Hi Marta, our university team has a place in next year's planetary rover contest, and we need a rover of our own: a battery-driven wheeled vehicle with a robot arm on it, run by radio or by itself. We build one a year. The drivers need months of practice on it, so I want it in their hands early, and students must be able to build and repair it with ordinary tools.

It travels in a 1.2 x 0.9 x 0.9 m crate with the arm stowed, and four people carry it, so 65 kg at most. It has to do 0.5 m/s on the flat, climb a 25 degree slope, and stay put there when the power is cut. Rocks 80 mm high must pass under the body between the wheels, even when it lands hard off a bump. With one wheel on a 50 mm rock, all the others must stay on the ground. It must turn on the spot and also move sideways along a panel without turning. Expect dust and light rain, an hour's work per charge, and a battery change within five minutes.

The arm lifts 3 kg at full stretch, with the rover standing on ground tilted up to 10 degrees. It picks rocks up to 70 mm across off the ground ahead, and works switches up to 1.2 m high from 0.7 m in front of the wheels. Our other tools have the ISO 9409-1-50-4-M6 robot flange, so please end the arm in one. The rules ask for a red stop button on the outside that cuts every drive. When someone hits it, the arm must not drop and the tool must not swing.

The designer's answer:

## Loads to design for

My mass budget is 50 kg, but adding up the pieces by estimate gives about 57 kg. I therefore size everything for 60 kg with the payload on board.

- **Slope:** 60 kg on 25° needs 249 N. With rolling drag of 15% of the weight on the wheels, each of four wheels needs 9.0 N m at 110 mm radius.
- **Landing off a rock:** about three times the static load, 450 N at one tyre.
- **Sliding into a rock:** 120 N sideways at one tyre.
- **Arm:** 3 kg in the jaws, 1.28 m from the shoulder.

## Choosing the running gear and the arm

| Question | Chosen | Alternative | Why it loses |
|---|---|---|---|
| Wheels | four, each on its own sprung arm | six on rockers | two more driven wheels at about 4 kg each take 57 kg to 65 kg, before any rocker |
| Turning | every wheel steers ±90° | skid steering | cannot move sideways |
| Arm | two links, 595 and 495 mm, folded on the deck | one straight arm | 1.28 m does not fit a 1.2 m crate |
| Elbow drive | 200 mm from the shoulder, with a belt | at the elbow | 0.78 kg moved 395 mm out adds 3 N m at the shoulder, and the actuator loses the 34:18 reduction |

## Four sprung corners

Wheels are 220 mm, on a 785 mm wheelbase and 650 mm track. Each side arm swings on a 16 mm pin held at both ends, by the body wall and by a folded outer plate. A sideways hit tips and slews the arm at once; with the wheel's offset that puts about 65 N m on two bushes 31 mm apart, which is 2.1 kN or about 11 MPa on each.

The spring (16 N/mm, 94 mm free, 85 mm fitted) pushes with about 148 N at a 189 mm lever. Its 28 N m holds a 57 kg rover level, less the corners' own weight. The wheel can then rise 45 mm and drop 14 mm. The arm stretched forward with its payload uses about 14 mm of that rise, by estimate.

The wheel stands 56 mm outboard of the side arm, so a landing twists the arm with 25 N m. Open 5 mm sheet would twist by 3 to 4°. A welded 2 mm channel closes the section.

## Steering without hitting the body

The steering axis passes through the middle of the wheel, so a driving force doesn't turn the fork. A steered tyre sweeps a 117 mm radius, which reaches in under the body's ends. The belly rises at 45° there and is over 370 mm up where the tyre sweeps, against about 270 mm for the tyre's top at full spring travel. Two 6005 bearings, 24 mm apart, hold the spindle; the sideways hit loads each with about 1.5 kN.

Most of the gearhead sits inside the wheel; its end and the motor stand inboard. The wheel runs on bearings 87 mm apart, one on each fork leg.

## What each axis needs and gets

| Axis | Needed | Drive, rated |
|---|---|---|
| Wheel | 9.0 N m | 12 N m, peak 24 |
| Steering, front wheel with the arm stretched forward | 7.9 N m (220 N x 0.8 x 45 mm) | 10 N m |
| Yaw, ground at 10° | 14 N m (79 x sin 10°) | 25 N m |
| Shoulder | 79 N m (payload 37.6, links and hand 41) | 87 N m |
| Elbow | 32 N m | 38 N m |
| Wrist pitch | 6.5 N m | 8 N m |
| Wrist roll, rock held 35 mm off centre | 1 N m | 3 N m |
| Each jaw, friction 0.5 | 29 N, doubled to about 60 for knocks | 67 N (2 N m at 15 mm pitch radius, two racks) |

The shoulder uses a size 25 strain-wave unit at 160:1 with its own bearing, and a ball bearing on the far cheek. A crossed-roller ring carries the whole arm. The links are pairs of 3 mm plates with folded lips; the upper arm's pair houses the elbow actuator and belt.

## Body, power and stop circuit

Two 5 mm side trusses and slotted cross members carry the load. The skins are 1.5 and 2 mm sheet. The arm stands on a 4 mm plate over two 20 x 40 members.

Bare slots in the end panels would let spray and dust in at the fan and at the front. Each set of slots therefore has a printed rain hood, screwed on over a bead of silicone and open only at the bottom. A filter mat closes that mouth and pulls out by hand for washing.

A 25.9 V, 20 Ah pack feeds a 40 A main fuse, an isolator, a contactor and six fused branches. The stop button opens the contactor's coil circuit. Power-off brakes then act on the wheels, on every axis of the arm and on the gripper. The arm's brakes hold more than each axis needs, so that they can also stop it while it moves: 30 N m at the yaw, 120 at the shoulder, 10 at wrist pitch and 2 at wrist roll, where an off-centre rock would otherwise turn the tool with 1 N m. The elbow actuator's brake holds 22 to 26 N m, which the belt makes 42 to 49 at the elbow, below the 50 N m that its teeth bear. The gripper's holds 2 N m at the pinion. Computer, radio and controller have their own 12 V supply ahead of the contactor, so they stay awake.

Each corner's two drive cables run in a spiral-wrapped loom. The motor's cable has a sealed plug on the corner bracket and a slack loop for steering. Five arm cables pass a sealing grommet and lie in a loop on the deck, which gives slack for yaw and shoulder.

## Making one rover

| Pieces | Material | Process and what it asks |
|---|---|---|
| Skins, trusses, side arms, forks, links | aluminium 5052-H32 | laser and bend; each fork is two lapped legs, as our brake cannot fold so deep a U |
| Cross members | aluminium 6063-T6 | sawn profile, tapped ends |
| Hubs, housings, carriers, tool flange | aluminium 6061-T6 | turned; bearing seats and mating bores on one axis |
| Shoulder cheeks, turntable | aluminium 6061-T6 | laser-cut, then milled and reamed for dowels |
| Elbow shaft, yaw hub, shoulder and wrist stubs | aluminium 7075-T6 | turned |
| Steering spindle | steel C45 | turned, broached, blackened |
| Pivot pins, elbow flanges | stainless 303 | turned |
| Gripper pinion | brass C360 | turned, broached, hobbed |
| Covers, rain hoods, cradles, camera holder | PETG | filament printing |
| Rims, jaws, shock blocks, motor caps | PA12 | nylon powder printing |
| Tyres | polyurethane | moulded, parting in the middle plane |

Only the tyres need a mould. Flexible printing would suit four tyres too, but our shop's printers don't take that material.

The main bought parts are the motors, gearheads, actuators, drivers, bearings, shocks, linear guides, belt and pulleys, battery, computer, radio and camera.

## Building it and getting back in

The frame goes together first, with its slot nuts already in place. Each corner is built on the bench, slid onto its pin and closed by the outer plate. Tray, belly, battery and panels follow, then the arm base, and last the arm as one unit. The battery comes down on its own hatch after four screws and one plug. The branch and logic fuses are reached through a lid beside the folded arm; the main fuse comes down with the battery.

## Check against the brief

| Target | Verdict |
|---|---|
| One a year, built by students | missed in part, the rest to be tested: the units bolt together, but welded corners, pressed bearings and reamed elbow dowels are shop work; the shop delivers the first two as finished units and the elbow's shaft and flanges as marked sets, with spares for repairs |
| Early to the drivers, for months of practice | not shown: the suppliers' delivery times have to be asked, and the fatigue of the corners' welds under repeated landings worked out |
| Crate 1.2 x 0.9 x 0.9 m | met: 1,005 x 793 x about 770 mm |
| 65 kg | to be weighed: 50 kg budget, 57 kg by tally |
| 0.5 m/s | met: 340°/s gives 0.65 m/s |
| Climb 25° | torque met, 9.0 of 12 N m with equal shares; the slope loads the rear wheels more, and that pair alone would need 18 N m at each wheel, of 24 N m peak. How long the motors bear this has to be worked out; grip to be tested |
| Hold 25° without power | brakes met: 0.4 N m x 66 = 26 N m against 6.8; grip to be tested |
| 80 mm rock under the body | met, even if the tyres squash fully: 119 mm at full spring travel, less the 22 mm that their cells leave, is 97 mm; 376 mm wide between the motor caps |
| 50 mm rock under one wheel | to be tested: 4 x 14 mm of droop gives 57 mm with equal wheel loads |
| Turn on the spot, move sideways | met: needs 50° and 90° of steering |
| 3 kg at full stretch, 10° tilt | to be tested: on estimated masses the shoulder has 10% spare, with 0.4 N m counted for the roll brake's 40 g, and the centre of gravity stays between the wheels |
| Rocks from the ground, 70 mm | met: forearm and hand reach 682 mm down from a 615 mm shoulder; jaws open 84 mm |
| Switch at 1.2 m, 0.7 m ahead | met: 923 mm to the wrist, 1,086 available |
| ISO 9409-1-50-4-M6 | sizes met: four M6 and a 6 mm pin on a 50 mm circle, round a 31.5 mm recess, whose H7 fit must still go into the tolerances |
| One hour per charge | to be tested: 518 Wh allows a 518 W average |
| Battery in five minutes | to be tested, with a second pack ready on its own hatch |
| Dust and light rain | missed at the camera, the rest to be tested, with the hoods and mats on the slots |
| Run by radio or by itself | to be tested: radio, computer, camera and inertial sensor are on board, but the model holds no driving software, which has to be written |
| Stop button cuts every drive | met: all six drive branches lie behind the contactor that it opens |
| Arm does not drop, tool does not swing | holding met: 120 N m against 79 at the shoulder, 42 against 32 at the elbow, 10 against 6.5 at wrist pitch, 30 against 14 at the yaw and 2 against 1 at wrist roll; how far a moving arm runs on before its brakes stop it is to be tested |

Weak spots, with what each still asks:

- Steering has no brake. If a fork creeps round when the rover stands on 25° without power, its actuator must give way to one with a power-off brake.
- The gap round the camera is open to dust and spray. The camera needs a seal round it and a splash-proof face. A clear pane over its window could give both, but a trial has to show whether the camera still measures depth through it.
- The hoods and filter mats hold back the air as well, so the cooling has to be tested with them.
- The hanging charging plug, not the belly, sets the ground clearance. It has to stay at least 147 mm (80 + 45 + 22) above the ground at rest. Its short lead keeps it at 164 mm, with no clip that someone could forget after charging.
- The springs leave little droop: 14 mm, of which a 50 mm rock takes 12.5 (50 / 4). If a wheel lifts on the rock, the shocks must be changed for longer ones.

The model below still lacks the camera's seal and splash-proof face. Both must be drawn before its release, and fitted before the drivers get the rover. The H7 fit of the tool flange's recess must also be in the tolerances before the release.

design.py (build123d, millimetres) builds the pieces and their assembly, and ends with product, the parts list, where each made piece names the folder of its shop programs. Its other words: bodies: what moves as one, the first standing still; joins: how the copies of a body hold; joints: a tree, each at 0 in the pose drawn; stops: copies that meet at the end of a range; loops: pins that close a linkage; couples: gears, screws, belts and cables; rolls: how it runs on the floor; springs: their two ends; cables: drawn only; order: each copy with the way it comes from, and how far; show: about six seconds of the product at work; along: threaded on before the wire is fixed; bends: pressed aside as the other moves; yearly: how many are made in a year; spec: the ratings, loads, sizes and flows of such a product; drives: what moves each axis; tools: tool points with their payload; tolerances: datums, sizes and fits that matter, by piece. Part 1 of 4:

FILE: design.py
"""Four-wheel steered planetary rover with sprung side arms and a folding five-axis arm."""

import math
from collections import defaultdict
from itertools import accumulate

from build123d import *


# ---------------------------------------------------------------- sizes
# On a side of the rover: x runs along it, h is the height and o the distance out from the centre plane.
WHEEL_D = 220
WHEELBASE = 785
TRACK = 650
AXLE_H, CORNER_X, CORNER_O = WHEEL_D / 2, WHEELBASE / 2, TRACK / 2

# Stock, holes and fits
SIDE_T, SKIN, LINK_T, SHEET, TRUSS_T, PLATE = 1.5, 2, 3, 4, 5, 6  # sheet thicknesses
BEND_R = {SKIN: 2, LINK_T: 4, SHEET: 5, TRUSS_T: 6, PLATE: 9}
CLEAR = {3: 3.4, 4: 4.5, 5: 5.5, 6: 6.6, 8: 8.5}
PITCH = {3: 0.5, 4: 0.7, 5: 0.8, 6: 1, 8: 1.25, 10: 1.5}
CLINCH_HOLE = {3: 4.2, 4: 5.4, 5: 6.4, 6: 8.7}
LEAD_HOLE = 12  # for the small grommets
SEAT_FIT, JOURNAL_FIT, SLIDE_FIT = -0.02, 0.01, -0.02  # N7, k5 and g6 at the ball bearings
LEAD_IN = 0.3  # chamfer of a bored seat
EDGE_BREAK = 0.3  # of the cut edges of sheets that are too large to tumble
DOWEL_POSITION = 0.02  # zone for the axis of a dowel hole

# Body
BODY_X, BELLY_X = 350, 205  # half lengths
BELLY_H, DECK_H = 255, 528
WALL_O = 225
KNEE_H = BELLY_H + BODY_X - BELLY_X  # the belly's ends rise at 45 degrees
INNER_O = WALL_O - SIDE_T - TRUSS_T
PANEL_O = INNER_O - 0.25
WALL = [(-BELLY_X, BELLY_H), (BELLY_X, BELLY_H), (BODY_X, KNEE_H), (BODY_X, DECK_H), (-BODY_X, DECK_H), (-BODY_X, KNEE_H)]
BASE_FROM, BASE_H = 165, DECK_H + SHEET  # the plate that carries the arm
LOOM_X, LOOM_H, LOOM_HOLE = 38, 493, 36
SOCKET_AT = (-284, 502)
STOP_AT, ISOLATOR_AT = (17, -182), (-50, -120)
ARM_LEAD_AT, ARM_LEAD_HOLE = (187, -190), 22  # outside the sweep of the shoulder cover
ARM_LEADS = [(3, (3.5, -3.5)), (4, (-3.5, -3.5)), (3, (0, 0)), (5, (-3.5, 3.5)), (4, (3.5, 3.5))]  # the cables in its sealing grommet
SEAL_LAP = 8  # of the rubber strip over the seam between the deck and that plate
LID_AT, LID_OPENING, LID_LAP = (-20, 98), (200, 80), 14  # over the fuses, beside the stowed arm
GASKET_T, GASKET_SQUEEZE = 1, 0.15
WALL_TABS, TAB_SCREW = {"Wall tab large": (122, 28), "Wall tab small": (331, 19)}, (309, 516)  # x and radius
HATCH, HATCH_OPENING, HATCH_SCREW = (340, 274), (290, 250), 100  # the battery drops out on it
BELLY_LEADS, BELLY_LEAD_Y, PLUG_HOLE = (-104, -52), -108, 20  # battery lead and charging lead, whose plugs pass the holes
SUPPLY_AT = (4, -150)
PLUG_LEAN = 25
FRONT_LEAD = (-185, 478)
ANTENNA_AT = (26, 25)  # on a steering cover

# Frame of 20 x 20 profile with 6 mm slots, and 20 x 40 under the arm
BAR, BAR_BORE, BAR_THREAD = 20, 4.2, 14
SLOT_W, SLOT_LIP, SLOT_DEPTH = 6.2, 1.8, 6.5
TOP_X, TOP_H = BODY_X - SKIN - BAR / 2, DECK_H - BAR / 2
END_X, END_H = BODY_X - 2 * SKIN - BAR / 2, 415
FLOOR_X, FLOOR_H = 158, BELLY_H + SKIN + BAR / 2
SHELF_X, SHELF_H = 150, 375
DECK_BARS, BASE_BARS = (-TOP_X, 130), (226, TOP_X)
BARS = [(x, TOP_H) for x in DECK_BARS] + [(s * x, h) for x, h in ((END_X, END_H), (FLOOR_X, FLOOR_H), (SHELF_X, SHELF_H)) for s in (-1, 1)]
BAR_ENDS = BARS + [(x, h) for x in BASE_BARS for h in (TOP_H, TOP_H - BAR)]
PANEL_SCREWS, BASE_SCREWS = (-150, 150), (-185, -62, 62, 185)  # along the bars
CRADLE_X, CRADLE_SCREW, TRAY_SCREW = 125, 92, 72

# Battery and electronics
PACK_VOLTS, BRANCH_FUSES = 25.9, (15, 15, 15, 15, 15, 10)
BATTERY, BATTERY_H, BATTERY_PLAY = (270, 160, 75), BELLY_H, 1
MAIN_FUSE_AT, FUSE_POLE = (-10, -103), 17
PAD, PAD_Y, PAD_SQUEEZE = (18, 25, 3), 62, 1  # foam between the battery and its cradles
TRAY_L, TRAY_W, TRAY_H = 492, 400, SHELF_H + BAR / 2 + SKIN
TRAY_LEADS = [(-100, -72), (-60, -72)]
DRIVER, COMPUTER, RADIO = (66, 60, 30), (104, 90, 34), (100, 64, 24)
CONVERTER, CONTACTOR, FUSE, IMU = (56, 74, 30), (44, 44, 44), (26, 50, 22), (34, 28, 12)
WHEEL_DRIVER_X, ARM_DRIVER_X, DRIVER_Y, EAR = 66, 201, 140, 8
DRIVERS_AT = [(WHEEL_DRIVER_X, -DRIVER_Y), (-WHEEL_DRIVER_X, -DRIVER_Y), (ARM_DRIVER_X, -DRIVER_Y),  # front right wheel, rear right wheel, shoulder
              (WHEEL_DRIVER_X, DRIVER_Y), (-WHEEL_DRIVER_X, DRIVER_Y)]  # front left wheel, rear left wheel
TRAY_UNITS = {"Motor driver": (DRIVER, DRIVERS_AT),
              "Computer": (COMPUTER, [(-176, 134)]),
              "Radio": (RADIO, [(-176, -148)]),
              "Converter": (CONVERTER, [(-200, 20)]),
              "Contactor": (CONTACTOR, [(-108, 6)]),
              "Logic fuse": (FUSE, [(-102, 78)]),
              "Inertial unit": (IMU, [(0, -30)])}
TRAY_WINDOWS = [((100, 90), (175, 132)), ((140, 36), (40, -78)), ((56, 60), (-196, -66)), ((76, 56), (76, -16)), ((56, 36), (200, -72)), ((56, 28), (200, 58))]  # size and place
BOARD_T, STANDOFF_L = 1.6, 10
POWER_BOARD, POWER_AT = (160, 76), (2, 66)
POWER_IN, POWER_OUT = (-64, -3.6), [(-38 + 20 * k, -24) for k in range(6)]
CONTROL_BOARD, CONTROL_AT = (90, 64), (172, 0)
CONTROL_PLUGS = {"supply": (-28, 25), "stop": (-12, 25), "coil": (4, 25), "can": (-26, -25), "host": (0, -25)}
CAMERA, CAMERA_AT, CAMERA_TILT, CAMERA_SCREW = (90, 25, 25), (-88, 462), 25, 22.5  # it looks down at where the arm picks up
HOLDER_L, CAMERA_BACK, CAMERA_FOOT, CAMERA_SETBACK, CAMERA_PLUG = 30, -26, 56, 6, 36
CAMERA_WINDOW = (96, 26)
FAN, FAN_T, FAN_H, FAN_SCREW, GUARD_WIRE = 60, 15, 466, 25, 1.6
AIR_Y, VENT_W, VENT_SPAN, VENT_DEPTH, VENT_WALL, VENT_SCREW = 140, 70, (-40, 33), 20, 2, 40  # the front air slots, and the rain hoods over both sets of slots
FILTER_T, FILTER_SQUEEZE = 10, 0.1
XT60 = [(-8, -4), (5, -4), (8, -1.5), (8, 1.5), (5, 4), (-8, 4)]  # the keyed outline of the plugs
POLE, PLUG_L, PLUG_SEAT = 3.6, 30, 8

# Suspension; the side arm's sizes count from its pivot
PIVOT_X, PIVOT_H = 62, 342
TRAVEL = (-2.5, 7.5)  # degrees of droop and of bump
ARM_O, ARM_T, ARM_L, ARM_ROOT = 266, TRUSS_T, CORNER_X - PIVOT_X, 40
ARM_TOP, ARM_BOTTOM = 50, -41
ARM_LIP, LOW_LIP_TO, TOP_LIP_FROM, TOP_LIP_H = 24, 283, 234, 61
SPARE_EYE = (147, 6)
BOX_X, BOX_V, BOX_W, BOX_DEPTH, BOX_HOLE = (36, 272), 8, 68, 24, 26  # a channel on the inboard face closes the arm against twisting
BOX_RELIEF, BOX_GAP = BEND_R[SKIN] + SKIN + 1, 0.5  # at its corners, between its legs and its ends
ARM_BOLTS = [(x, h) for x in (CORNER_X - 40, CORNER_X - 10) for h in (324, 360)]
PIVOT_PLATE_O, PIVOT_PLATE_W, PIVOT_PLATE_H = 274, 150, (328, 457)
PIVOT_SCREW = (45, 428)
PIN_D, PIN_L, PIN_COLLAR = 16, PIVOT_PLATE_O - WALL_O, 5
PIN_THREAD, PIN_TAP, PIN_FLATS = (-22, -8), 15, 22
BUSH_D, BUSH_L = 18, 12
PIVOT_FLANGE, PIVOT_PCD = (62, 5), 48
HUB_FROM, HUB_TO = WALL_O + PIN_COLLAR + 1.2, PIVOT_PLATE_O - 1.2  # the bushes' flanges and 0.2 of end play
LOWER_EYE, UPPER_EYE, SHOCK_O, EYE_W = (282, 350), (198, 480), 296, 16
SHOCK_L = math.dist(LOWER_EYE, UPPER_EYE)
PISTON, DAMPER_TOP = (56, 62), 86
SPRING_FROM, SPRING_TO = 34, SHOCK_L - 36
SPRING_D, SPRING_WIRE, SPRING_TURNS, BUMP_STOP = 39, 4.5, 6.5, 8
SLEEVE_D, SLEEVE_WALL = 12, 1.5
BLOCK_W, BLOCK_L, BLOCK_SCREW = 107, 91, 21
STANDOFF_TO = SHOCK_O - EYE_W / 2 - ARM_O - ARM_T - 0.2
STANDOFF_END = STANDOFF_TO + EYE_W + 0.4

# Steering; the bracket's sizes count from the steering axis
BRACKET_H, BRACKET_TOP = 280, 388
BRACKET_IN, BRACKET_END, BRACKET_OUT, BRACKET_BACK = 54, 64.5, 53, CORNER_O - ARM_O
HOUSING_D, HOUSING_L, HOUSING_H = 82, 40, BRACKET_H + PLATE
HOUSING_PILOT, STEER_PCD = 56, 71
LIGHTENING, LIGHTENING_DEPTH, LIGHTENING_PCD = 13, 34, 65
STEER_BEARING, STEER_BEARINGS_H = (25, 47, 12), (278, 302)  # 6005
SPINDLE_FLANGE, SPINDLE_PCD = (76, 6), 44
SPINDLE_PILOT, SPINDLE_NOSE = 24, 7
SPINDLE_THREAD, SPINDLE_BORE_FROM = (44, 53), 30  # M25 x 1.5 for a KMK 5 nut
KEY_HOLE, KEY_HOLE_WAY = 5, 22.5  # for the hex key that sets the nut's locking screw; it crosses a lightening hole, under the cover's collar
KEY_HOLE_H = STEER_BEARINGS_H[1] + STEER_BEARING[2] + (SPINDLE_THREAD[1] - SPINDLE_THREAD[0]) / 2
STOP_PIN, STOP_PIN_R, STOP_ANGLE, NOTCH_R = (8, 14), 35, 92, 28
NOTCH_HALF = STOP_ANGLE + math.degrees(math.asin(STOP_PIN[0] / 2 / STOP_PIN_R))
COVER_H, COVER_TOP, COVER_W, COLLAR_D = 313, 369, 86, 90
COVER_SCREWS, COVER_SCREW_H, COVER_THREAD = [(0, -1), (-1, 0)], 317, 8
COVER_PORT_H, COVER_DIMPLE = 346, (-30, 364)
MOTOR_JOINT, MOTOR_JOINT_AT = (15, 60), (CORNER_X + 2.5, 342)  # the plug in the wheel motor's cable, behind the bracket
MOTOR_LEAD, CLIP_T, CLIP_W = 6, 1.2, 10
FLOOR_CLIP, FLOOR_CLIP_TURN, BACK_CLIP_X = (-41, 33), 20, CORNER_X + 18

# Wheel; w is the distance out from its middle plane, and the fork's heights count from the axle
FORK_W, FORK_TOP, FORK_BOTTOM, FORK_CORNER = 108, 160, -46, 30
FORK_H = AXLE_H + FORK_TOP
FORK_O, FORK_LAP, TYRE_W = 56, 46, 80
WINDOW, WINDOW_AT, WINDOW_BAR = (74, 70), 100, 11
RIM_D, DISH_D = 155, 126
BAND_D, BAND_T, BORE_T, WEB_T, CELLS, LUGS = 209, 3, 2, 4, 16, 12
TYRE_KEYS, TYRE_BEAD = 4, (8, 1)
LUG_BAR, LUG_PAD = 20, (24, 30)
FLANGE_W, FLANGE_T, FLANGE_SCREW, STUB_HEAD = 33, 10, 26, 21
FLANGE_HOLE = 3.6  # lets the flange line up with the drive before its screws are tightened
AXLE_BEARING = (12, 28, 8)  # 6001
WHEEL_BEARING, WHEEL_BEARING_W = (60, 78, 10), -32  # 61812
WEB_W, DISH_W, HUB_W, HUB_PCD = (23, 28), (29, 34), (16, 50), 60
HUB_SCREWS, HUB_BELL, LIMITER_D = 6, 78, 7
CARRIER_D, CARRIER_PCD, CARRIER_T = 64, 80, 5
GEAR_D, GEAR_PILOT, GEAR_PCD = 52, 32, 40  # face of the GP 52 C gearhead with four M5
SHAFT_D, SHAFT_L, KEY_W, KEYWAY_TO = 12, 28, 4, 7.8  # its shaft with a DIN 6885 key
GEAR_W, GEAR_L, DRIVE_RATIO = 8, 78, 66
MOTOR_W, MOTOR_PLUG = GEAR_W - GEAR_L, 39
STUB_W = (GEAR_W + SHAFT_L, FORK_O + AXLE_BEARING[2], FORK_O + FLANGE_T + 3)
CAP_D, CAP_L, CAP_PORT_Z, CAP_PORT, CAP_WALL = 70, 76, 22, 62, 6
GLAND_WALL = (MOTOR_PLUG + 4, MOTOR_PLUG + 9)

# Arm; u runs along a link from its first joint, v across it and o out from its middle plane
YAW_X, SHOULDER_X, SHOULDER_H = 282, 20, 615
UPPER_L, FORE_L = 595, 495
YAW_POSE, SHOULDER_POSE, ELBOW_POSE, WRIST_POSE = 5, 2.6, 11.5, 9  # as stowed

# Arm base
RING, RING_PCD = (35, 95, 15), (45, 83)  # RU66 crossed-roller ring
YAW_MOUNT_L, YAW_PILOT, YAW_MOUNT_PCD, YAW_DRIVE_L, YAW_DRIVE_PCD = 34, 102, 114, 60, 52
LOCK_BUSH, YAW_HUB_FROM = (14, 26, 17), -24  # a keyless locking bush, which leaves no play
TABLE_H, TABLE_T, TABLE_L, TABLE_PILOT = BASE_H + RING[2] + 3, 8, 80, 30

# Shoulder
HOOD_R, HOOD_O, HOOD_SKIRT, HOOD_PORT = 57, 170, 78, (10, 136)
HOOD_DIMPLES = [(46, 15), (-18, -40), (8, -40)]
HOOD_SCREW = (46, -48)
CHEEK_O, CHEEK_T, CHEEK_R, CHEEK_DROP = 56, 10, 54, SHOULDER_H - TABLE_H - TABLE_T
CHEEK_SCREW, CHEEK_THREAD, CHEEK_DOWEL, CHEEK_DOWEL_X = 30, 12, (5, 12), 12
WAVE_O, WAVE_D, WAVE_NOSE, WAVE_L = CHEEK_O + CHEEK_T, 107, 86, 26  # size 25 strain-wave unit
WAVE_PCD, WAVE_OUT_PCD, WAVE_SPIGOT, WAVE_RATIO = 96, 42, 67, 160  # eight M5 in its housing and eight M8 in its output
ADAPTER_O, ADAPTER_T, ADAPTER_RECESS = WAVE_O + WAVE_L, 12, 6
SHOULDER_MOTOR_O, MOTOR_PCD, MOTOR_PILOT = ADAPTER_O + ADAPTER_T, 56, 40
SHOULDER_BEARING, STUB_PCD, STUB_PILOT = (20, 32, 7), 27, 16  # 6804
MAGNET, ENCODER_SCREW = (6, 2.5), 21  # the absolute encoder on the shoulder's axis
ARM_REST, ARM_REST_AT = (16, 7), (556, 37)

# Upper arm and elbow
UPPER_O, UPPER_HALF, UPPER_END_R, LINK_LIP = 50, 53, 50, 17
UPPER_LIPS_FROM, UPPER_LIP_TO = (28, 60), UPPER_L - 28  # the top lip clears the turntable when the arm reaches down
UPPER_SPACERS, SPACER_D = [(84, 30), (84, -30), (141, -21), (332, -8), (437, 12), (515, 0)], 12
UPPER_HOLES, HOLE_ROW = [(305, -8), (374, -20), (158, 8)], [(279, -26 - 6 * k) for k in range(4)]
UPPER_TIES, TIE_IN = (182, 520), 16.5
ARM_CABLE_AT = (68, 8)
BELT_CENTRES, BELT_O, BELT_W, BELT_PITCH = 394.5, 16, 20, 8  # HTD 1000-8M-20
PULLEY_TEETH, SMALL_PULLEY_O, PULLEY_O = (18, 34), (15, 37), (12, 40)
IDLER_AT, IDLER_TEETH, IDLER_SLOT = (279, 19.7), 18, (11, 24)  # inside the belt; the slot gives 1.5 mm of slack and 1.2 mm of stretch
DRIVE_U, BUSH_SEAT = UPPER_L - BELT_CENTRES, 24
ELBOW_DRIVE_O, ELBOW_DRIVE_PCD = (LINK_T - UPPER_O, SMALL_PULLEY_O[0] - 2), 66
ELBOW_BEARING = (30, 42, 7)  # 61806
ELBOW_SEAT, ELBOW_HOUSING_T, ELBOW_PCD = 48, 9, 62
ELBOW_END, ELBOW_SHOULDER, ELBOW_THREAD = UPPER_O + 2, UPPER_O - ELBOW_BEARING[2], 11
DOWEL, DOWEL_DEPTH = (4, 10), 6.2  # carry the torque from the shaft to its flanges
ELBOW_KEY, ELBOW_KEY_DEPTH, ELBOW_KEY_Z = (8, 7, 20), 4, sum(PULLEY_O) / 2
ELBOW_PLUG, ELBOW_PLUG_AT = (13, 8, 24), (UPPER_L + 62, 10)

# Forearm
FORE_O, FORE_HALF, FORE_END_R = 56, 51, 46
FORE_PCDS, LOW_LIP_U, TIP_U = (22, 42), (152, 480), 40
FORE_SPACERS = [(212, 35), (268, 35), (268, 13)]
FORE_TIES = [(186, 1), (426, -1)]  # on the upper and the lower lip
WRIST_D, WRIST_L, WRIST_SCREW = 62, 62, 46

# Wrist and gripper
YOKE_O, YOKE_L, YOKE_W, WRIST_FLANGE = 52, 60, 52, 5
ROLL_L, ROLL_PCD, ROLL_OUT_PCD = 44, 36, 16
TOOL_AT, TOOL_T, TOOL_PCD, TOOL_PILOT, TOOL_PIN = 75, 12, 50, 31.5, (6, 12)  # ISO 9409-1-50-4-M6
TOOL_RECESS = 9  # 6 deep above the heads of its screws
GRIPPER, GRIPPER_FLOOR, GRIPPER_SCREW = (94, 58, 49), 6, 35
RAIL, RAIL_Y, RAIL_Z, RAIL_SCREWS = (82, 9, 6.5), 17.5, GRIPPER[2] + SHEET, (-30, -10, 10, 30)  # MGN9, tapped from below
CARRIAGE, CARRIAGE_SCREWS = (40, 20, 10), (16, 15)  # MGN9H
JAW_GAP, JAW_Z = 18, RAIL_Z + CARRIAGE[2]
JAW_STROKE = RAIL[0] - CARRIAGE[0]
CARRIAGE_X = JAW_GAP - JAW_STROKE / 2
FINGER_TIP, FINGER_W = 134, 40
GRIP_PAD, GRIP_PADS, GRIP_Z = (12, 2), (26, 30), FINGER_TIP - 22
MODULE, PINION_TEETH, PINION_Z = 1.5, 20, (JAW_Z + 5.5, JAW_Z + 17.5)
PINION_R = MODULE * PINION_TEETH / 2
RACK_TEETH = 6  # from the pinion to a rack's free end, which lies in the middle of a gap
SERVO_D, SERVO_PCD, SERVO_PILOT = 32, 26, 16
SERVO_HEX, SERVO_TIP, SERVO_LEAD_Z = 6, PINION_Z[1] - 0.5, 20

# Looms. Centre lines: (x, h, o) from the wall to a steering cover, and (away from the body's middle, up) from a wheel's axis to its bracket.
WRAP_D, WRAP_PITCH = 32, 10
LOOMS = {s: [(s * LOOM_X, LOOM_H, WALL_O - 19), (s * LOOM_X, LOOM_H, WALL_O + 9), *hang] for s, hang in (
    (1, [(41, 484, 275), (66, 442, 302), (114, 358, 310), (172, 307, 320), (236, 294, 330), (292, 306, 334), (326, 330, 331)]),
    (-1, [(-38, 484, 275), (-47, 443, 302), (-83, 381, 310), (-147, 328, 320), (-216, 307, 330), (-280, 323, 334), (-324, 347, 331)]))}
LOOPS = {"long": [(-48.5, 0, 0), (-72, 0, 0), (-103, 20, 0), (-120, 64, 0), (-99, 110, 0), (-54, 147, 0)],
         "short": [(0, 48.5, 0), (0, 72, 0), (18, 98, 0), (50, 114, 0), (66, 140, 0)]}
WRAPS = {"Loom wrap right": LOOMS[1], "Loom wrap left": LOOMS[-1], "Motor wrap long": LOOPS["long"], "Motor wrap short": LOOPS["short"]}
GROMMETS = {"Loom grommet": (LOOM_HOLE, WRAP_D - 0.6, SIDE_T + TRUSS_T),  # hole, bore, wall
            "Motor grommet": (LOOM_HOLE, WRAP_D - 0.6, CAP_WALL),
            "Battery grommet": (PLUG_HOLE, 9, SKIN),
            "Lead grommet": (LEAD_HOLE, 9, SKIN),
            "Arm grommet": (LEAD_HOLE, 9, LINK_T)}

UP = (Align.CENTER, Align.CENTER, Align.MIN)
LOW = (Align.MIN, Align.MIN, Align.MIN)


# ---------------------------------------------------------------- features
def polar(radius, degrees):
    return radius * math.cos(math.radians(degrees)), radius * math.sin(math.radians(degrees))


def circle(pcd, count=4, start=45, at=(0, 0)):
    """The points of a bolt circle."""
    return [(at[0] + x, at[1] + y) for x, y in (polar(pcd / 2, start + 360 * k / count) for k in range(count))]


def corners(length, width, at=(0, 0)):
    return [(at[0] + sx * length / 2, at[1] + sy * width / 2) for sx in (-1, 1) for sy in (-1, 1)]


def both(*points):
    """The points and their mirror images in x."""
    return [(s * x, y) for x, y in points for s in (-1, 1)]


def level(z):
    return Plane.XY.offset(z)


def under(z):
    """The plane at z that faces down, with x and y swapped so that patterns symmetric about the diagonal keep their places."""
    return Plane((0, 0, z), x_dir=(0, 1, 0), z_dir=(0, 0, -1))


def block(x, y, z, mode=Mode.ADD):
    with Locations((min(x), min(y), min(z))):
        Box(abs(x[1] - x[0]), abs(y[1] - y[0]), abs(z[1] - z[0]), align=LOW, mode=mode)


def boss(d, z, points=((0, 0),), mode=Mode.ADD):
    with Locations(*((x, y, min(z)) for x, y in points)):
        Cylinder(d / 2, abs(z[1] - z[0]), align=UP, mode=mode)


def holes(d, points=((0, 0),), face=Plane.XY, depth=None):
    with Locations(face), Locations(*points):
        if depth:
            Cylinder(d / 2, depth, align=(Align.CENTER, Align.CENTER, Align.MAX), mode=Mode.SUBTRACT)
        else:
            Hole(d / 2)


def tapped(d, depth, points=((0, 0),), face=Plane.XY):
    """Blind tapped holes, drilled three pitches deeper than the thread."""
    holes(d, points, face, depth)
    holes(d - PITCH[d], points, face, depth + 3 * PITCH[d])


def reamed(d, depth, points, face):
    """Blind reamed holes, with the point of the drill below them."""
    drill = d - 0.25
    holes(d, points, face, depth)
    holes(drill, points, face, depth + 0.5)
    with Locations(face.offset(-depth - 0.5 - 0.3 * drill)), Locations(*points):
        Cone(0, drill / 2, 0.3 * drill, align=UP, mode=Mode.SUBTRACT)


def countersunk(d, points, face):
    with Locations(face), Locations(*points):
        CounterSinkHole(CLEAR[d] / 2, 1.12 * d, counter_sink_angle=90)


def hexagon(across, z, mode=Mode.ADD):
    with BuildSketch(level(min(z))) as shape:
        RegularPolygon(across / 2, 6, major_radius=False)
    extrude(shape.sketch, abs(z[1] - z[0]), mode=mode)


def keyway(z):
    """DIN 6885 keyway of a 12 mm bore."""
    block((0, KEYWAY_TO), (-KEY_W / 2, KEY_W / 2), z, Mode.SUBTRACT)


def shaft_key(z, play=0.02):
    block((0, KEYWAY_TO - 0.3), (play - KEY_W / 2, KEY_W / 2 - play), z)


def half_section(outside, inside=(), edge=0.5):
    """Half the section of a round piece from its steps (diameter, from z, to z), with chamfered edges."""
    inside = inside or [(0, outside[0][1], outside[-1][2])]
    ring = [Vector(d / 2, z) for d, *ends in outside for z in ends] + [Vector(d / 2, z) for d, *ends in reversed(inside) for z in reversed(ends)]
    points = []
    for a, p, b in zip(ring[-1:] + ring, ring, ring[1:] + ring[:1]):
        if edge and p.X and (p - a).cross(b - p).Z > 0:
            size = min(edge, 0.4 * (p - a).length, 0.4 * (p - b).length)
            points += [p + (a - p).normalized() * size, p + (b - p).normalized() * size]
        else:
            points.append(p)
    with BuildSketch(Plane.XZ) as section:
        Polygon(*points, align=None)
    return section.sketch


def folded(path, t, plane):
    """The section of a sheet that lies on the left of a path and is bent at its corners."""
    points = [Vector(p) for p in path]
    ways = [(b - a).normalized() for a, b in zip(points, points[1:])]
    left = [Vector(-w.Y, w.X) for w in ways]
    other = [points[0] + left[0] * t, *(p + (a + b) * t / (1 + a.dot(b)) for p, a, b in zip(points[1:], left, left[1:])), points[-1] + left[-1] * t]
    with BuildSketch(plane) as section:
        ring = points + other[::-1]
        Polygon(*(ring if ways[0].cross(ways[1]).Z > 0 else ring[::-1]), align=None)
        for k in range(1, len(points) - 1):
            outer, inner = (points[k], other[k]) if ways[k - 1].cross(ways[k]).Z > 0 else (other[k], points[k])
            fillet(section.vertices().sort_by_distance(outer)[0], BEND_R[t] + t)
            fillet(section.vertices().sort_by_distance(inner)[0], BEND_R[t])
    return section.sketch


def lip(x, edge, t, reach):
    """A lip folded up along x from a web that lies on z = 0; its outer face is at y = edge."""
    root = edge - math.copysign(BEND_R[t] + t + 6, edge)
    path = [(root, 0), (edge, 0), (edge, reach)]
    extrude(folded(path if edge > 0 else path[::-1], t, Plane.YZ.offset(min(x))), abs(x[1] - x[0]), dir=(1, 0, 0))


def outline(points, radius, mode=Mode.ADD):
    """A polygon with rounded corners, in the open sketch."""
    with BuildSketch() as shape:
        Polygon(*points, align=None)
        fillet(shape.vertices(), radius)
    add(shape.sketch, mode=mode)


# ---------------------------------------------------------------- body
def wall_holes():
    holes(10.2, both((PIVOT_X, PIVOT_H)))
    holes(CLEAR[8], both(UPPER_EYE))
    holes(CLEAR[5], both(PIVOT_SCREW, (UPPER_EYE[0], UPPER_EYE[1] + BLOCK_SCREW)))
    holes(LOOM_HOLE, both((LOOM_X, LOOM_H)))
    holes(20.5, [SOCKET_AT])


def make_side_panel():
    with BuildPart() as panel:
        with BuildSketch():
            outline(WALL, 2)
        extrude(amount=SIDE_T)
        wall_holes()
        holes(CLEAR[3], [TAB_SCREW])
    return panel.part


def make_wall_tab(radius):
    with BuildPart() as tab:
        with BuildSketch():
            Circle(radius)
            Rectangle(2 * radius, radius, align=(Align.CENTER, Align.MAX), mode=Mode.INTERSECT)
            fillet(vertices().group_by(Axis.Y)[-1], 2)
        extrude(amount=SKIN)
    return tab.part


def make_side_truss():
    """The post between the upper windows widens to back the whole foot of the shock block."""
    windows = [[(78, 390), (172, 390), (156, 486), (78, 506)],
               [(212, 286), (324, 398), (324, 486), (244, 486), (212, 380)],
               [(84, 280), (186, 280), (186, 360), (84, 360)]]
    with BuildPart() as truss:
        with BuildSketch():
            outline(WALL, 2)
            for window in windows:
                outline(window, 8, Mode.SUBTRACT)
                outline([(-x, h) for x, h in reversed(window)], 8, Mode.SUBTRACT)
            outline([(-40, 276), (40, 276), (40, 408), (-40, 408)], 8, Mode.SUBTRACT)
            outline([(-28, 422), (28, 422), (28, 466), (-28, 466)], 8, Mode.SUBTRACT)
        extrude(amount=TRUSS_T)
        wall_holes()
        holes(3, [TAB_SCREW])
        countersunk(5, sorted(set(both(*BAR_ENDS))), level(TRUSS_T))
    return truss.part


def bar_outline(cells=1):
    """The outline of the slotted profile: square cells, one below the other, with a slot in each free side."""
    e, lip_in, floor = BAR / 2, BAR / 2 - SLOT_LIP, BAR / 2 - SLOT_DEPTH
    half = [(e - 0.8, e), (SLOT_W / 2, e), (SLOT_W / 2, lip_in), (5.5, lip_in), (5.5, 6.6), (2.4, floor)]
    side, drops = half + [(-x, y) for x, y in reversed(half)], [BAR * k for k in range(cells)]
    left, right = [(-y, x - drop) for drop in drops for x, y in side], [(y, -x - drop) for drop in reversed(drops) for x, y in side]
    return side + left + [(-x, -y - drops[-1]) for x, y in side] + right


BAR_CORE = [(x, y - BAR / 2) for x, y in ((8, -1.6), (8, 1.6), (5.8, 1.6), (2, 5.4), (-2, 5.4), (-5.8, 1.6), (-8, 1.6), (-8, -1.6), (-5.8, -1.6), (-2, -5.4), (2, -5.4), (5.8, -1.6))]


def make_cross_member():
    with BuildPart() as bar:
        with BuildSketch(level(-INNER_O)):
            Polygon(*bar_outline(), align=None)
            Circle(BAR_BORE / 2, mode=Mode.SUBTRACT)
        extrude(amount=2 * INNER_O)
        for end in (level(INNER_O), under(-INNER_O)):
            holes(5, face=end, depth=BAR_THREAD)
    return bar.part


def make_base_member():
    bores = [(0, 0), (0, -BAR)]
    with BuildPart() as bar:
        with BuildSketch(level(-INNER_O)):
            Polygon(*bar_outline(2), align=None)
            Polygon(*BAR_CORE, align=None, mode=Mode.SUBTRACT)
            with Locations(*bores):
                Circle(BAR_BORE / 2, mode=Mode.SUBTRACT)
        extrude(amount=2 * INNER_O)
        for z in (INNER_O, -INNER_O):
            boss(5, (z, z - math.copysign(BAR_THREAD, z)), bores, Mode.SUBTRACT)
    return bar.part


HATCH_SCREWS = corners(2 * FLOOR_X, 2 * HATCH_SCREW)


def make_belly():
    x = BODY_X - SKIN
    path = [(-x, END_H + 12), (-x, KNEE_H - SKIN), (-BELLY_X, BELLY_H), (BELLY_X, BELLY_H), (x, KNEE_H - SKIN), (x, END_H + 12)]
    with BuildPart() as belly:
        extrude(folded(path, SKIN, Plane.XZ), PANEL_O, both=True)
        with BuildSketch(level(BELLY_H)):
            RectangleRounded(*HATCH_OPENING, 6)
        extrude(amount=SKIN, mode=Mode.SUBTRACT)
        holes(CLEAR[5], both(*((FLOOR_X, y) for y in PANEL_SCREWS)) + HATCH_SCREWS)
        holes(CLEAR[5], [(y, END_H) for y in PANEL_SCREWS], Plane.YZ)
        holes(LEAD_HOLE, [SUPPLY_AT])
    return belly.part


def make_battery_hatch():
    with BuildPart() as hatch:
        with BuildSketch():
            RectangleRounded(*HATCH, 6)
        extrude(amount=SKIN)
        holes(CLEAR[5], HATCH_SCREWS)
        holes(CLINCH_HOLE[5], corners(2 * CRADLE_X, 2 * CRADLE_SCREW))
        holes(CLINCH_HOLE[3], [(MAIN_FUSE_AT[0] + y, MAIN_FUSE_AT[1] + x) for x, y in unit_feet(FUSE)])
        holes(PLUG_HOLE, [(x, BELLY_LEAD_Y) for x in BELLY_LEADS])
    return hatch.part


def end_panel_blank():
    with BuildSketch() as blank:
        outline([(-PANEL_O, KNEE_H), (PANEL_O, KNEE_H), (PANEL_O, DECK_H), (-PANEL_O, DECK_H)], 2)
        with Locations(*((y, h) for y in PANEL_SCREWS for h in (END_H, TOP_H))):
            Circle(CLEAR[5] / 2, mode=Mode.SUBTRACT)
    return blank.sketch


def make_front_panel():
    with BuildPart() as panel:
        extrude(end_panel_blank(), SKIN)
        with BuildSketch():
            with Locations((CAMERA_AT[0], CAMERA_AT[1] - CAMERA_SETBACK)):
                RectangleRounded(*CAMERA_WINDOW, 6)
            with Locations((AIR_Y, CAMERA_AT[1])), GridLocations(10, 1, 7, 1):
                SlotOverall(50, 4, rotation=90)
        extrude(amount=SKIN, mode=Mode.SUBTRACT)
        holes(CLEAR[4], circle(2 * CAMERA_FOOT, 2, 0, CAMERA_AT))
        holes(LEAD_HOLE, [FRONT_LEAD])
        holes(CLINCH_HOLE[3], circle(2 * VENT_SCREW, 2, 0, (AIR_Y, FAN_H)))
    return panel.part


def make_rear_panel():
    with BuildPart() as panel:
        extrude(end_panel_blank(), SKIN)
        with BuildSketch():
            for x, length in both((0.5 * 8, 54), (1.5 * 8, 48), (2.5 * 8, 36)):
                with Locations((x, FAN_H)):
                    SlotOverall(length, 5, rotation=90)
        extrude(amount=SKIN, mode=Mode.SUBTRACT)
        holes(CLEAR[4], corners(2 * FAN_SCREW, 2 * FAN_SCREW, (0, FAN_H)))
        holes(CLINCH_HOLE[3], circle(2 * VENT_SCREW, 2, 0, (0, FAN_H)))
    return panel.part


LID_SCREWS = corners(*(side + LID_LAP for side in LID_OPENING))


def make_deck():
    with BuildPart() as deck:
        with BuildSketch():
            outline([(-BODY_X, -WALL_O), (BASE_FROM - 0.5, -WALL_O), (BASE_FROM - 0.5, WALL_O), (-BODY_X, WALL_O)], 3)
            with Locations(LID_AT):
                RectangleRounded(*LID_OPENING, 8, mode=Mode.SUBTRACT)
        extrude(amount=SKIN)
        holes(CLEAR[5], [(x, y) for x in DECK_BARS for y in PANEL_SCREWS])
        holes(22.3, [STOP_AT, ISOLATOR_AT])
        holes(CLINCH_HOLE[4], [(LID_AT[0] + x, LID_AT[1] + y) for x, y in LID_SCREWS])
    return deck.part


def lid_blank():
    with BuildSketch() as blank:
        RectangleRounded(*(side + 2 * LID_LAP for side in LID_OPENING), LID_LAP / 2)
        with Locations(*LID_SCREWS):
            Circle(CLEAR[4] / 2, mode=Mode.SUBTRACT)
    return blank.sketch


def make_fuse_lid():
    with BuildPart() as lid:
        extrude(lid_blank(), SKIN)
    return lid.part


def make_lid_gasket():
    with BuildPart() as gasket:
        with BuildSketch():
            add(lid_blank())
            RectangleRounded(*LID_OPENING, 8, mode=Mode.SUBTRACT)
        extrude(amount=GASKET_T)
    return gasket.part


YAW_MOUNT_SCREWS = circle(YAW_MOUNT_PCD, 8, 0)  # the two above the base members end over their slots


def make_arm_base_plate():
    with BuildPart() as plate:
        with BuildSketch():
            outline([(BASE_FROM, -WALL_O), (BODY_X, -WALL_O), (BODY_X, WALL_O), (BASE_FROM, WALL_O)], 3)
        extrude(amount=SHEET)
        holes(CLEAR[5], [(x, y) for x in BASE_BARS for y in BASE_SCREWS])
        holes(YAW_PILOT + 0.3, [(YAW_X, 0)])
        holes(4, [(YAW_X + x, y) for x, y in YAW_MOUNT_SCREWS])
        holes(ARM_LEAD_HOLE, [ARM_LEAD_AT])
    return plate.part


def unit_feet(size, at=(0, 0)):
    """The screws in the two ears of a cased unit."""
    return circle(size[0] + EAR, 2, 0, at)


def board_feet(size, at=(0, 0)):
    return corners(size[0] - 10, size[1] - 10, at)


STANDOFFS = board_feet(POWER_BOARD, POWER_AT) + board_feet(CONTROL_BOARD, CONTROL_AT)
UNIT_FEET = [p for size, spots in TRAY_UNITS.values() for at in spots for p in unit_feet(size, at)]


def make_tray():
    y = TRAY_W / 2
    with BuildPart() as tray:
        extrude(folded([(-y, 16), (-y, 0), (y, 0), (y, 16)], SKIN, Plane.YZ), TRAY_L / 2, both=True)
        holes(CLEAR[5], corners(2 * SHELF_X, 2 * TRAY_SCREW))
        holes(CLINCH_HOLE[3], UNIT_FEET + STANDOFFS)
        beneath = [(size, at) for size, spots in TRAY_UNITS.values() for at in spots if size[0] > 50] + [(POWER_BOARD, POWER_AT), (CONTROL_BOARD, CONTROL_AT)]
        with BuildSketch():
            for size, at in TRAY_WINDOWS + [((size[0] - 22, size[1] - 22), at) for size, at in beneath]:
                with Locations(at):
                    RectangleRounded(*size, 6)
        extrude(amount=SKIN, mode=Mode.SUBTRACT)
        holes(LEAD_HOLE, TRAY_LEADS)
    return tray.part


def make_battery_cradle():
    half, high, end = BATTERY[1] / 2 + BATTERY_PLAY, BATTERY[2] + PAD[2] - PAD_SQUEEZE, BATTERY[0] / 2 - CRADLE_X + BATTERY_PLAY
    with BuildPart() as cradle:
        block((-BAR / 2, end + 4), (-half - 4, half + 4), (0, high + 4))
        fillet(cradle.edges().filter_by(Axis.X).group_by(Axis.Z)[-1], 4)
        block((-BAR / 2, end + 4), (-CRADLE_SCREW - 9, CRADLE_SCREW + 9), (0, 4))
        block((-BAR / 2, end), (-half, half), (0, high), Mode.SUBTRACT)
        block((end, end + 4), (-half + 16, half - 16), (14, high - 14), Mode.SUBTRACT)
        holes(CLEAR[5], [(0, s * CRADLE_SCREW) for s in (-1, 1)])
    return cradle.part


CAMERA_SEAT = Pos(0, 0, -CAMERA_SETBACK) * Rot(CAMERA_TILT, 0, 0)  # from the inside of the front panel


def make_camera_holder():
    panel = Plane(CAMERA_SEAT.inverse())
    with BuildPart() as holder:
        block((-CAMERA_FOOT - 7, CAMERA_FOOT + 7), (-9, 9), (-HOLDER_L, 2 * CAMERA_SETBACK))
        fillet(holder.edges().filter_by(Axis.Z), 3)
        split(bisect_by=panel, keep=Keep.BOTTOM)
        block((-CAMERA_WINDOW[0] / 2, CAMERA_WINDOW[0] / 2), (-9, 9), (CAMERA_BACK, 2 * CAMERA_SETBACK), Mode.SUBTRACT)
        holes(CLEAR[3], both((CAMERA_SCREW, 0)))
        holes(10, [(CAMERA_PLUG, 0)])
        holes(5, both((CAMERA_FOOT, 0)), panel, 10)
    return holder.part


def make_rain_hood():
    """z = 0 is its face on the panel; it is open at the bottom, where a bar along the panel closes the mouth round the filter mat."""
    half, (low, top) = VENT_W / 2, VENT_SPAN
    with BuildPart() as hood:
        block((-half, half), (low, top), (0, VENT_DEPTH))
        block((-VENT_SCREW - 5, VENT_SCREW + 5), (low, top), (0, VENT_WALL))
        block((VENT_WALL - half, half - VENT_WALL), (low, top - VENT_WALL), (0, VENT_DEPTH - VENT_WALL), Mode.SUBTRACT)
        block((-half, half), (low, low + FILTER_T), (0, VENT_WALL))
        holes(CLEAR[3], both((VENT_SCREW, 0)))
    return hood.part


def make_board(size):
    with BuildPart() as board:
        with BuildSketch():
            RectangleRounded(*size, 3)
        extrude(amount=BOARD_T)
        holes(3.2, board_feet(size))
    return board.part


def make_power_board():
    return make_board(POWER_BOARD)


def make_controller_board():
    return make_board(CONTROL_BOARD)


# ---------------------------------------------------------------- suspension
def make_pivot_plate():
    low, top = PIVOT_PLATE_H
    out = PIVOT_PLATE_O + SHEET - WALL_O
    path = [(low, out), (top, out), (top, 0), (PIVOT_SCREW[1] - 12, 0)]
    with BuildPart() as plate:
        extrude(folded(path[::-1], SHEET, Plane.YZ), PIVOT_PLATE_W / 2, both=True)
        holes(CLEAR[8], both((PIVOT_X, PIVOT_H)))
        holes(5, both(PIVOT_SCREW), level(SHEET), SHEET)
    return plate.part


def make_pivot_pin():
    with BuildPart() as pin:
        revolve(half_section([(10, *PIN_THREAD), (7.6, PIN_THREAD[1], -5), (10, -5, 0), (26, 0, PIN_COLLAR), (PIN_D - 0.05, PIN_COLLAR, PIN_L)], edge=0.8), Axis.Z)
        tapped(8, PIN_TAP, face=level(PIN_L))
        for s in (-1, 1):  # flats for a spanner
            block((-PIN_FLATS, PIN_FLATS), (s * PIN_FLATS / 2, s * PIN_FLATS), (0, PIN_COLLAR), Mode.SUBTRACT)
    return pin.part


def make_pivot_hub():
    inner, outer, (flange, t) = HUB_FROM - ARM_O, HUB_TO - ARM_O, PIVOT_FLANGE
    with BuildPart() as hub:
        revolve(half_section([(30, inner, -t), (flange, -t, 0), (24, 0, outer)], [(BUSH_D, inner, outer)]), Axis.Z)
        holes(CLEAR[5], circle(PIVOT_PCD))
    return hub.part


def make_side_arm_right():
    bend = BEND_R[ARM_T] + ARM_T
    low, high = ARM_BOTTOM + bend, TOP_LIP_H - bend
    with BuildPart() as arm:
        with BuildSketch():
            Polygon((-ARM_ROOT, low), (ARM_L, low), (ARM_L, high), (TOP_LIP_FROM, high), (TOP_LIP_FROM - 8, ARM_TOP), (-ARM_ROOT, ARM_TOP), align=None)
            fillet(vertices().sort_by_distance((-ARM_ROOT, ARM_TOP, 0))[0], 6)
        extrude(amount=ARM_T)
        lip((-ARM_ROOT, LOW_LIP_TO), ARM_BOTTOM, ARM_T, ARM_LIP)
        lip((TOP_LIP_FROM, ARM_L), TOP_LIP_H, ARM_T, ARM_LIP)
        holes(24.3)
        holes(5, circle(PIVOT_PCD))
        holes(CLEAR[8], [(LOWER_EYE[0] - PIVOT_X, LOWER_EYE[1] - PIVOT_H), SPARE_EYE])
        holes(CLINCH_HOLE[6], [(x - PIVOT_X, h - PIVOT_H) for x, h in ARM_BOLTS])
    return arm.part


def mirrored(part):
    with BuildPart() as other:
        add(part)
        mirror(about=Plane.YZ, mode=Mode.REPLACE)
    return other.part


def make_side_arm_left():
    return mirrored(make_side_arm_right())


def make_side_arm_box():
    """A channel with folded ends, welded at its corners and to the side arm; the reliefs drain it, and the nut of the shock's bolt is reached through its hole."""
    half, (start, end) = BOX_W / 2, BOX_X
    inside, upright = half - SKIN - BOX_GAP, (BOX_RELIEF, BOX_DEPTH)
    with BuildPart() as box:
        extrude(folded([(-half, BOX_DEPTH), (-half, 0), (half, 0), (half, BOX_DEPTH)], SKIN, Plane.YZ.offset(start + BOX_RELIEF)), end - start - 2 * BOX_RELIEF, dir=(1, 0, 0))
        extrude(folded([(start, BOX_DEPTH), (start, 0), (end, 0), (end, BOX_DEPTH)], SKIN, Plane.XZ), half - BOX_RELIEF, both=True)
        fillet(box.edges().filter_by(Axis.Z).group_by(Axis.Z)[0], 0.8)
        for s, x in ((-1, start), (1, end - SKIN)):  # above the reliefs the legs overlap the ends
            block(BOX_X, (s * (half - SKIN), s * half), upright)
            block((x, x + SKIN), (-inside, inside), upright)
        holes(BOX_HOLE, [(LOWER_EYE[0] - PIVOT_X, 0)])
    return box.part


def make_shock_block():
    slot = (SHOCK_O - WALL_O - EYE_W / 2 - 0.3, SHOCK_O - WALL_O + EYE_W / 2 + 0.3)
    half, low, high = BLOCK_W / 2, -9, 13
    with BuildPart() as mount:
        for z, top, foot, crown in ((0, 30, 36, 25), (slot[0] - 8, high, 36, 33)):
            with BuildSketch(level(z)):
                Polygon((-foot, low), (foot, low), (foot, 6), (crown, top), (-crown, top), (-foot, 6), align=None)
        loft(ruled=True)
        with BuildSketch(Plane.XZ.offset(-high)):
            outline([(-half, slot[0] - 14), (half, slot[0] - 14), (half, BLOCK_L - 9), (half - 15, BLOCK_L), (15 - half, BLOCK_L), (-half, BLOCK_L - 9)], 3)
        extrude(amount=high - low)
        block((-38, 38), (low, high), slot, Mode.SUBTRACT)
        for s in (-1, 1):  # pockets in the face against the wall
            block((s * 10.5, s * 29), (low + 4, high - 3), (0, slot[0] - 16), Mode.SUBTRACT)
        holes(SLEEVE_D + 0.35)
        holes(6, [(BLOCK_SCREW, 0)], under(0), 11)
    return mount.part


def make_shock_sleeve():
    with BuildPart() as sleeve:
        revolve(half_section([(SLEEVE_D, 0, BLOCK_L)], [(SLEEVE_D - 2 * SLEEVE_WALL, 0, BLOCK_L)], 0), Axis.Z)
    return sleeve.part


def make_shock_standoff():
    with BuildPart() as standoff:
        revolve(half_section([(18, 0, STANDOFF_TO), (SLEEVE_D, STANDOFF_TO, STANDOFF_END)], [(CLEAR[8], 0, STANDOFF_END)], 0.3), Axis.Z)
    return standoff.part


# ---------------------------------------------------------------- steering; y points inboard from the steering axis
def clip_reach(d):
    """From the middle of what a P-clip holds to its screw."""
    return d / 2 + CLIP_T + 5


BACK_CLIP = (BACK_CLIP_X, MOTOR_JOINT_AT[1] + clip_reach(MOTOR_JOINT[0]))


def make_corner_bracket_right():
    back = BRACKET_BACK + PLATE
    with BuildPart() as bracket:
        extrude(folded([(-BRACKET_OUT, 0), (back, 0), (back, BRACKET_TOP - BRACKET_H)], PLATE, Plane.YZ.offset(-BRACKET_IN)), BRACKET_IN + BRACKET_END, dir=(1, 0, 0))
        holes(HOUSING_PILOT + 0.3)
        holes(4, circle(STEER_PCD) + [FLOOR_CLIP])
        holes(4, [(BACK_CLIP[0] - CORNER_X, BACK_CLIP[1] - BRACKET_H)], Plane.XZ)
        holes(STOP_PIN[0], [(0, STOP_PIN_R)])
        holes(CLEAR[6], [(x - CORNER_X, h - BRACKET_H) for x, h in ARM_BOLTS], Plane.XZ)
    return bracket.part


def make_corner_bracket_left():
    return mirrored(make_corner_bracket_right())


def make_corner_gusset():
    top = BRACKET_TOP - HOUSING_H
    with BuildPart() as gusset:
        with BuildSketch():
            Polygon((-BRACKET_OUT, 0), (BRACKET_BACK - 10, 0), (BRACKET_BACK, 10), (BRACKET_BACK, top), (BRACKET_BACK - 14, top), (-BRACKET_OUT, 10), align=None)
        extrude(amount=PLATE)
    return gusset.part


def make_steering_housing():
    _, seat, wide = STEER_BEARING
    low, high = (h - HOUSING_H for h in STEER_BEARINGS_H)
    with BuildPart() as housing:
        revolve(half_section([(HOUSING_PILOT, low, 0), (HOUSING_D, 0, HOUSING_L)], [(seat + SEAT_FIT, low, low + wide), (seat - 6, low + wide, high), (seat + SEAT_FIT, high, HOUSING_L)]), Axis.Z)
        holes(CLEAR[4], circle(STEER_PCD))
        bottom = HOUSING_L - LIGHTENING_DEPTH
        with Locations(*((x, y, bottom) for x, y in circle(LIGHTENING_PCD, 8, 22.5))):
            Cylinder(LIGHTENING / 2, LIGHTENING_DEPTH, align=UP, mode=Mode.SUBTRACT)
            Cone(0, LIGHTENING / 2, 0.3 * LIGHTENING, align=(Align.CENTER, Align.CENTER, Align.MAX), mode=Mode.SUBTRACT)
        for x, y in COVER_SCREWS:
            tapped(3, COVER_THREAD, face=Plane((x * HOUSING_D / 2, y * HOUSING_D / 2, COVER_SCREW_H - HOUSING_H), z_dir=(x, y, 0)))
        holes(KEY_HOLE, [(0, KEY_HOLE_H - HOUSING_H)], Plane.YZ.rotated((0, 0, KEY_HOLE_WAY)).offset(HOUSING_D / 2), HOUSING_D / 2)
    return housing.part

def make_steering_spacer():
    """As long as the land between the outer rings, so that the nut clamps the inner rings without loading the balls."""
    bore, _, wide = STEER_BEARING
    ends = (wide, STEER_BEARINGS_H[1] - STEER_BEARINGS_H[0])
    with BuildPart() as spacer:
        revolve(half_section([(bore + 6, *ends)], [(bore + 0.2, *ends)], 0.3), Axis.Z)
    return spacer.part


def stop_notch():
    """The sector of the spindle's flange in which the stop pin runs."""
    with BuildSketch() as notch:
        Circle(SPINDLE_FLANGE[0] / 2 + 6)
        Circle(NOTCH_R, mode=Mode.SUBTRACT)
        Polygon((0, 0), polar(90, 90 + NOTCH_HALF), (0, -90), polar(90, 90 - NOTCH_HALF), align=None, mode=Mode.SUBTRACT)
        fillet([v for v in notch.vertices() if abs(math.hypot(v.X, v.Y) - NOTCH_R) < 0.01 and v.Y < -0.1], 3.2)
    return notch.sketch


def make_steering_spindle():
    (flange, t), (start, top), seat = SPINDLE_FLANGE, SPINDLE_THREAD, STEER_BEARINGS_H[0] - FORK_H
    with BuildPart() as spindle:
        revolve(half_section([(SPINDLE_PILOT, -SPINDLE_NOSE, 0), (flange, 0, t), (30, t, seat), (25 + JOURNAL_FIT, seat, start - 3), (22.6, start - 3, start), (25, start, top)],
                             [(17, -SPINDLE_NOSE, SPINDLE_BORE_FROM), (SHAFT_D, SPINDLE_BORE_FROM, top)]), Axis.Z)
        keyway((SPINDLE_BORE_FROM, top))
        holes(5, circle(SPINDLE_PCD))
        extrude(stop_notch(), t, mode=Mode.SUBTRACT)
    return spindle.part


def make_steering_cover():
    top, collar, wall, port = COVER_TOP - COVER_H, 15, 2.5, COVER_PORT_H - COVER_H

    def body(inset, bottom):
        with BuildPart() as shape:
            with BuildSketch(level(bottom)):
                RectangleRounded(COVER_W - 2 * inset, COVER_W - 2 * inset, 7 - inset)
            extrude(amount=top - inset - bottom)
            with Locations((0, 0, bottom)):
                Cone(COVER_W / 2 - inset - 1, COVER_W / 2 - inset - 1 + top, top, align=UP, mode=Mode.INTERSECT)
        return shape.part

    with BuildPart() as cover:
        boss(COLLAR_D, (0, collar))
        chamfer(cover.edges().group_by(Axis.Z)[-1], 1.9)
        add(body(0, collar - 1))
        block((-COVER_W / 2 - 7, -COVER_W / 2 + 1), (-13, 13), (port - 10, top))
        boss(HOUSING_D + 0.4, (0, collar + 2.5), mode=Mode.SUBTRACT)
        add(body(wall, collar - 1), mode=Mode.SUBTRACT)
        block((-COVER_W / 2 - 7, -COVER_W / 2 + wall + 3), (-9, 9), (port - 7, port + 8), Mode.SUBTRACT)
        holes(CLEAR[3], [(0, COVER_SCREW_H - COVER_H)], Plane.XZ)
        holes(CLEAR[3], [(0, COVER_SCREW_H - COVER_H)], Plane.YZ.offset(5 - COLLAR_D / 2), 6)
        for s in (-1, 1):
            holes(3, face=Plane((COVER_DIMPLE[0], s * COVER_W / 2, COVER_DIMPLE[1] - COVER_H), z_dir=(0, s, 0)), depth=1)
    return cover.part


# ---------------------------------------------------------------- wheel
def fork_leg(side, top):
    """A leg at y = side * FORK_O, whose head laps with the other leg's under the steering spindle."""
    (w, h), y = WINDOW, side * FORK_O
    path = [(y, FORK_BOTTOM), (y, top), (-side * FORK_LAP, top)]
    with BuildPart() as leg:
        extrude(folded(path[::side], SHEET, Plane.YZ), FORK_W / 2, both=True)
        fillet(leg.edges().filter_by(Axis.Y).group_by(Axis.Z)[0], FORK_CORNER)
        with BuildSketch(Plane.XZ) as windows:
            with Locations((0, WINDOW_AT)):
                Rectangle(w, h)
                for s in (-1, 1):
                    Rectangle(2 * w, WINDOW_BAR, rotation=s * math.degrees(math.atan2(h, w)), mode=Mode.SUBTRACT)
            fillet(windows.vertices(), 1)
        extrude(amount=FORK_O, both=True, mode=Mode.SUBTRACT)
        holes(SPINDLE_PILOT + 0.3, face=level(top), depth=SHEET)
        holes(CLEAR[5], circle(SPINDLE_PCD), level(top), SHEET)
    return leg.part


def make_fork_outer_leg():
    with BuildPart() as leg:
        add(fork_leg(-1, FORK_TOP))
        holes(22, face=Plane.XZ)
        holes(3, corners(FLANGE_SCREW, FLANGE_SCREW), Plane.XZ)
    return leg.part


def make_fork_inner_leg():  # a piece of its own, as the brake cannot fold so deep a U
    with BuildPart() as leg:
        add(fork_leg(1, FORK_TOP - SHEET))
        holes(CARRIER_D + 0.3, face=Plane.XZ)
        holes(CLINCH_HOLE[5], circle(CARRIER_PCD), Plane.XZ)
    return leg.part


def make_axle_flange():
    _, seat, wide = AXLE_BEARING
    with BuildPart() as flange:
        with BuildSketch():
            RectangleRounded(FLANGE_W, FLANGE_W, 2)
        extrude(amount=FLANGE_T)
        holes(seat + SEAT_FIT, face=under(0), depth=wide)
        chamfer(flange.edges().filter_by(GeomType.CIRCLE).group_by(Axis.Z)[0].sort_by(SortBy.RADIUS)[-1], 0.4)
        holes(STUB_HEAD + 1)
        holes(FLANGE_HOLE, corners(FLANGE_SCREW, FLANGE_SCREW))
    return flange.part


def make_stub_axle():
    tip, seat, top = STUB_W
    with BuildPart() as stub:
        revolve(half_section([(SHAFT_D - 0.02, tip, seat), (16, seat, seat + 2.5), (STUB_HEAD, seat + 2.5, top)], [(CLEAR[4], tip, top)]), Axis.Z)
    return stub.part


def make_axle_spacer():
    with BuildPart() as spacer:
        revolve(half_section([(16.5, HUB_W[1], FORK_O)], [(SHAFT_D + 0.2, HUB_W[1], FORK_O)], 0.3), Axis.Z)
    return spacer.part


def make_wheel_hub():
    """A bell that holds the large bearing in line with the bore for the gearhead's shaft."""
    (_, seat, wide), low = WHEEL_BEARING, WHEEL_BEARING_W
    with BuildPart() as hub:
        revolve(half_section([(seat + 7, low, low + wide + 2), (HUB_BELL, low + wide + 2, WEB_W[0]), (24, WEB_W[0], HUB_W[1])],
                             [(seat + SEAT_FIT, low, low + wide), (HUB_BELL - 4, low + wide, HUB_W[0]), (SHAFT_D, *HUB_W)]), Axis.Z)
        keyway(HUB_W)
        holes(5, circle(HUB_PCD, HUB_SCREWS, 15))
    return hub.part


def make_motor_carrier():
    back, seat, end = -FORK_O - CARRIER_T, WHEEL_BEARING_W, GEAR_W + 4
    with BuildPart() as carrier:
        revolve(half_section([(CARRIER_PCD + 12, back, -FORK_O), (CARRIER_D, -FORK_O, seat), (WHEEL_BEARING[0] - 0.03, seat, seat + 12), (59, seat + 12, end)],
                             [(GEAR_D + 2, back, GEAR_W), (GEAR_PILOT + 0.05, GEAR_W, end)]), Axis.Z)
        holes(CLEAR[5], circle(CARRIER_PCD) + circle(GEAR_PCD))
        holes(4, circle(CARRIER_PCD, start=0))
    return carrier.part


CAP_SCREWS = circle(CARRIER_PCD, start=0)[1:]


def make_motor_cap():
    """A gland in the inner wall of its port seals and grips the cable; what runs down the wrap drains off outside that wall."""
    room, (inner, outer) = LOOM_HOLE / 2 + 2.5, GLAND_WALL
    with BuildPart() as cap:
        boss(CAP_D, (0, CAP_L))
        chamfer(cap.edges().group_by(Axis.Z)[-1], 3)
        with BuildSketch():
            for at in CAP_SCREWS:
                SlotCenterPoint(Vector(at) * 0.9, at, 12)
        extrude(amount=4)
        block((0, CAP_PORT), (-room - 2.5, room + 2.5), (0, CAP_PORT_Z + room + 2.5))
        boss(CAP_D - 5, (0, CAP_L - 3), mode=Mode.SUBTRACT)
        block((0, inner), (-15, 15), (0, CAP_PORT_Z + 15), Mode.SUBTRACT)
        block((outer, CAP_PORT - CAP_WALL), (-room, room), (CAP_PORT_Z - room, CAP_PORT_Z + room), Mode.SUBTRACT)
        block((outer, outer + 4), (-CAP_D, CAP_D), (CAP_PORT_Z - 5, CAP_PORT_Z + 5), Mode.SUBTRACT)
        holes(LOOM_HOLE, [(0, CAP_PORT_Z)], Plane.YZ.offset(CAP_PORT), CAP_WALL)
        holes(12.3, [(0, CAP_PORT_Z)], Plane.YZ.offset(outer), outer - inner)
        holes(CLEAR[4], CAP_SCREWS)
    return cap.part
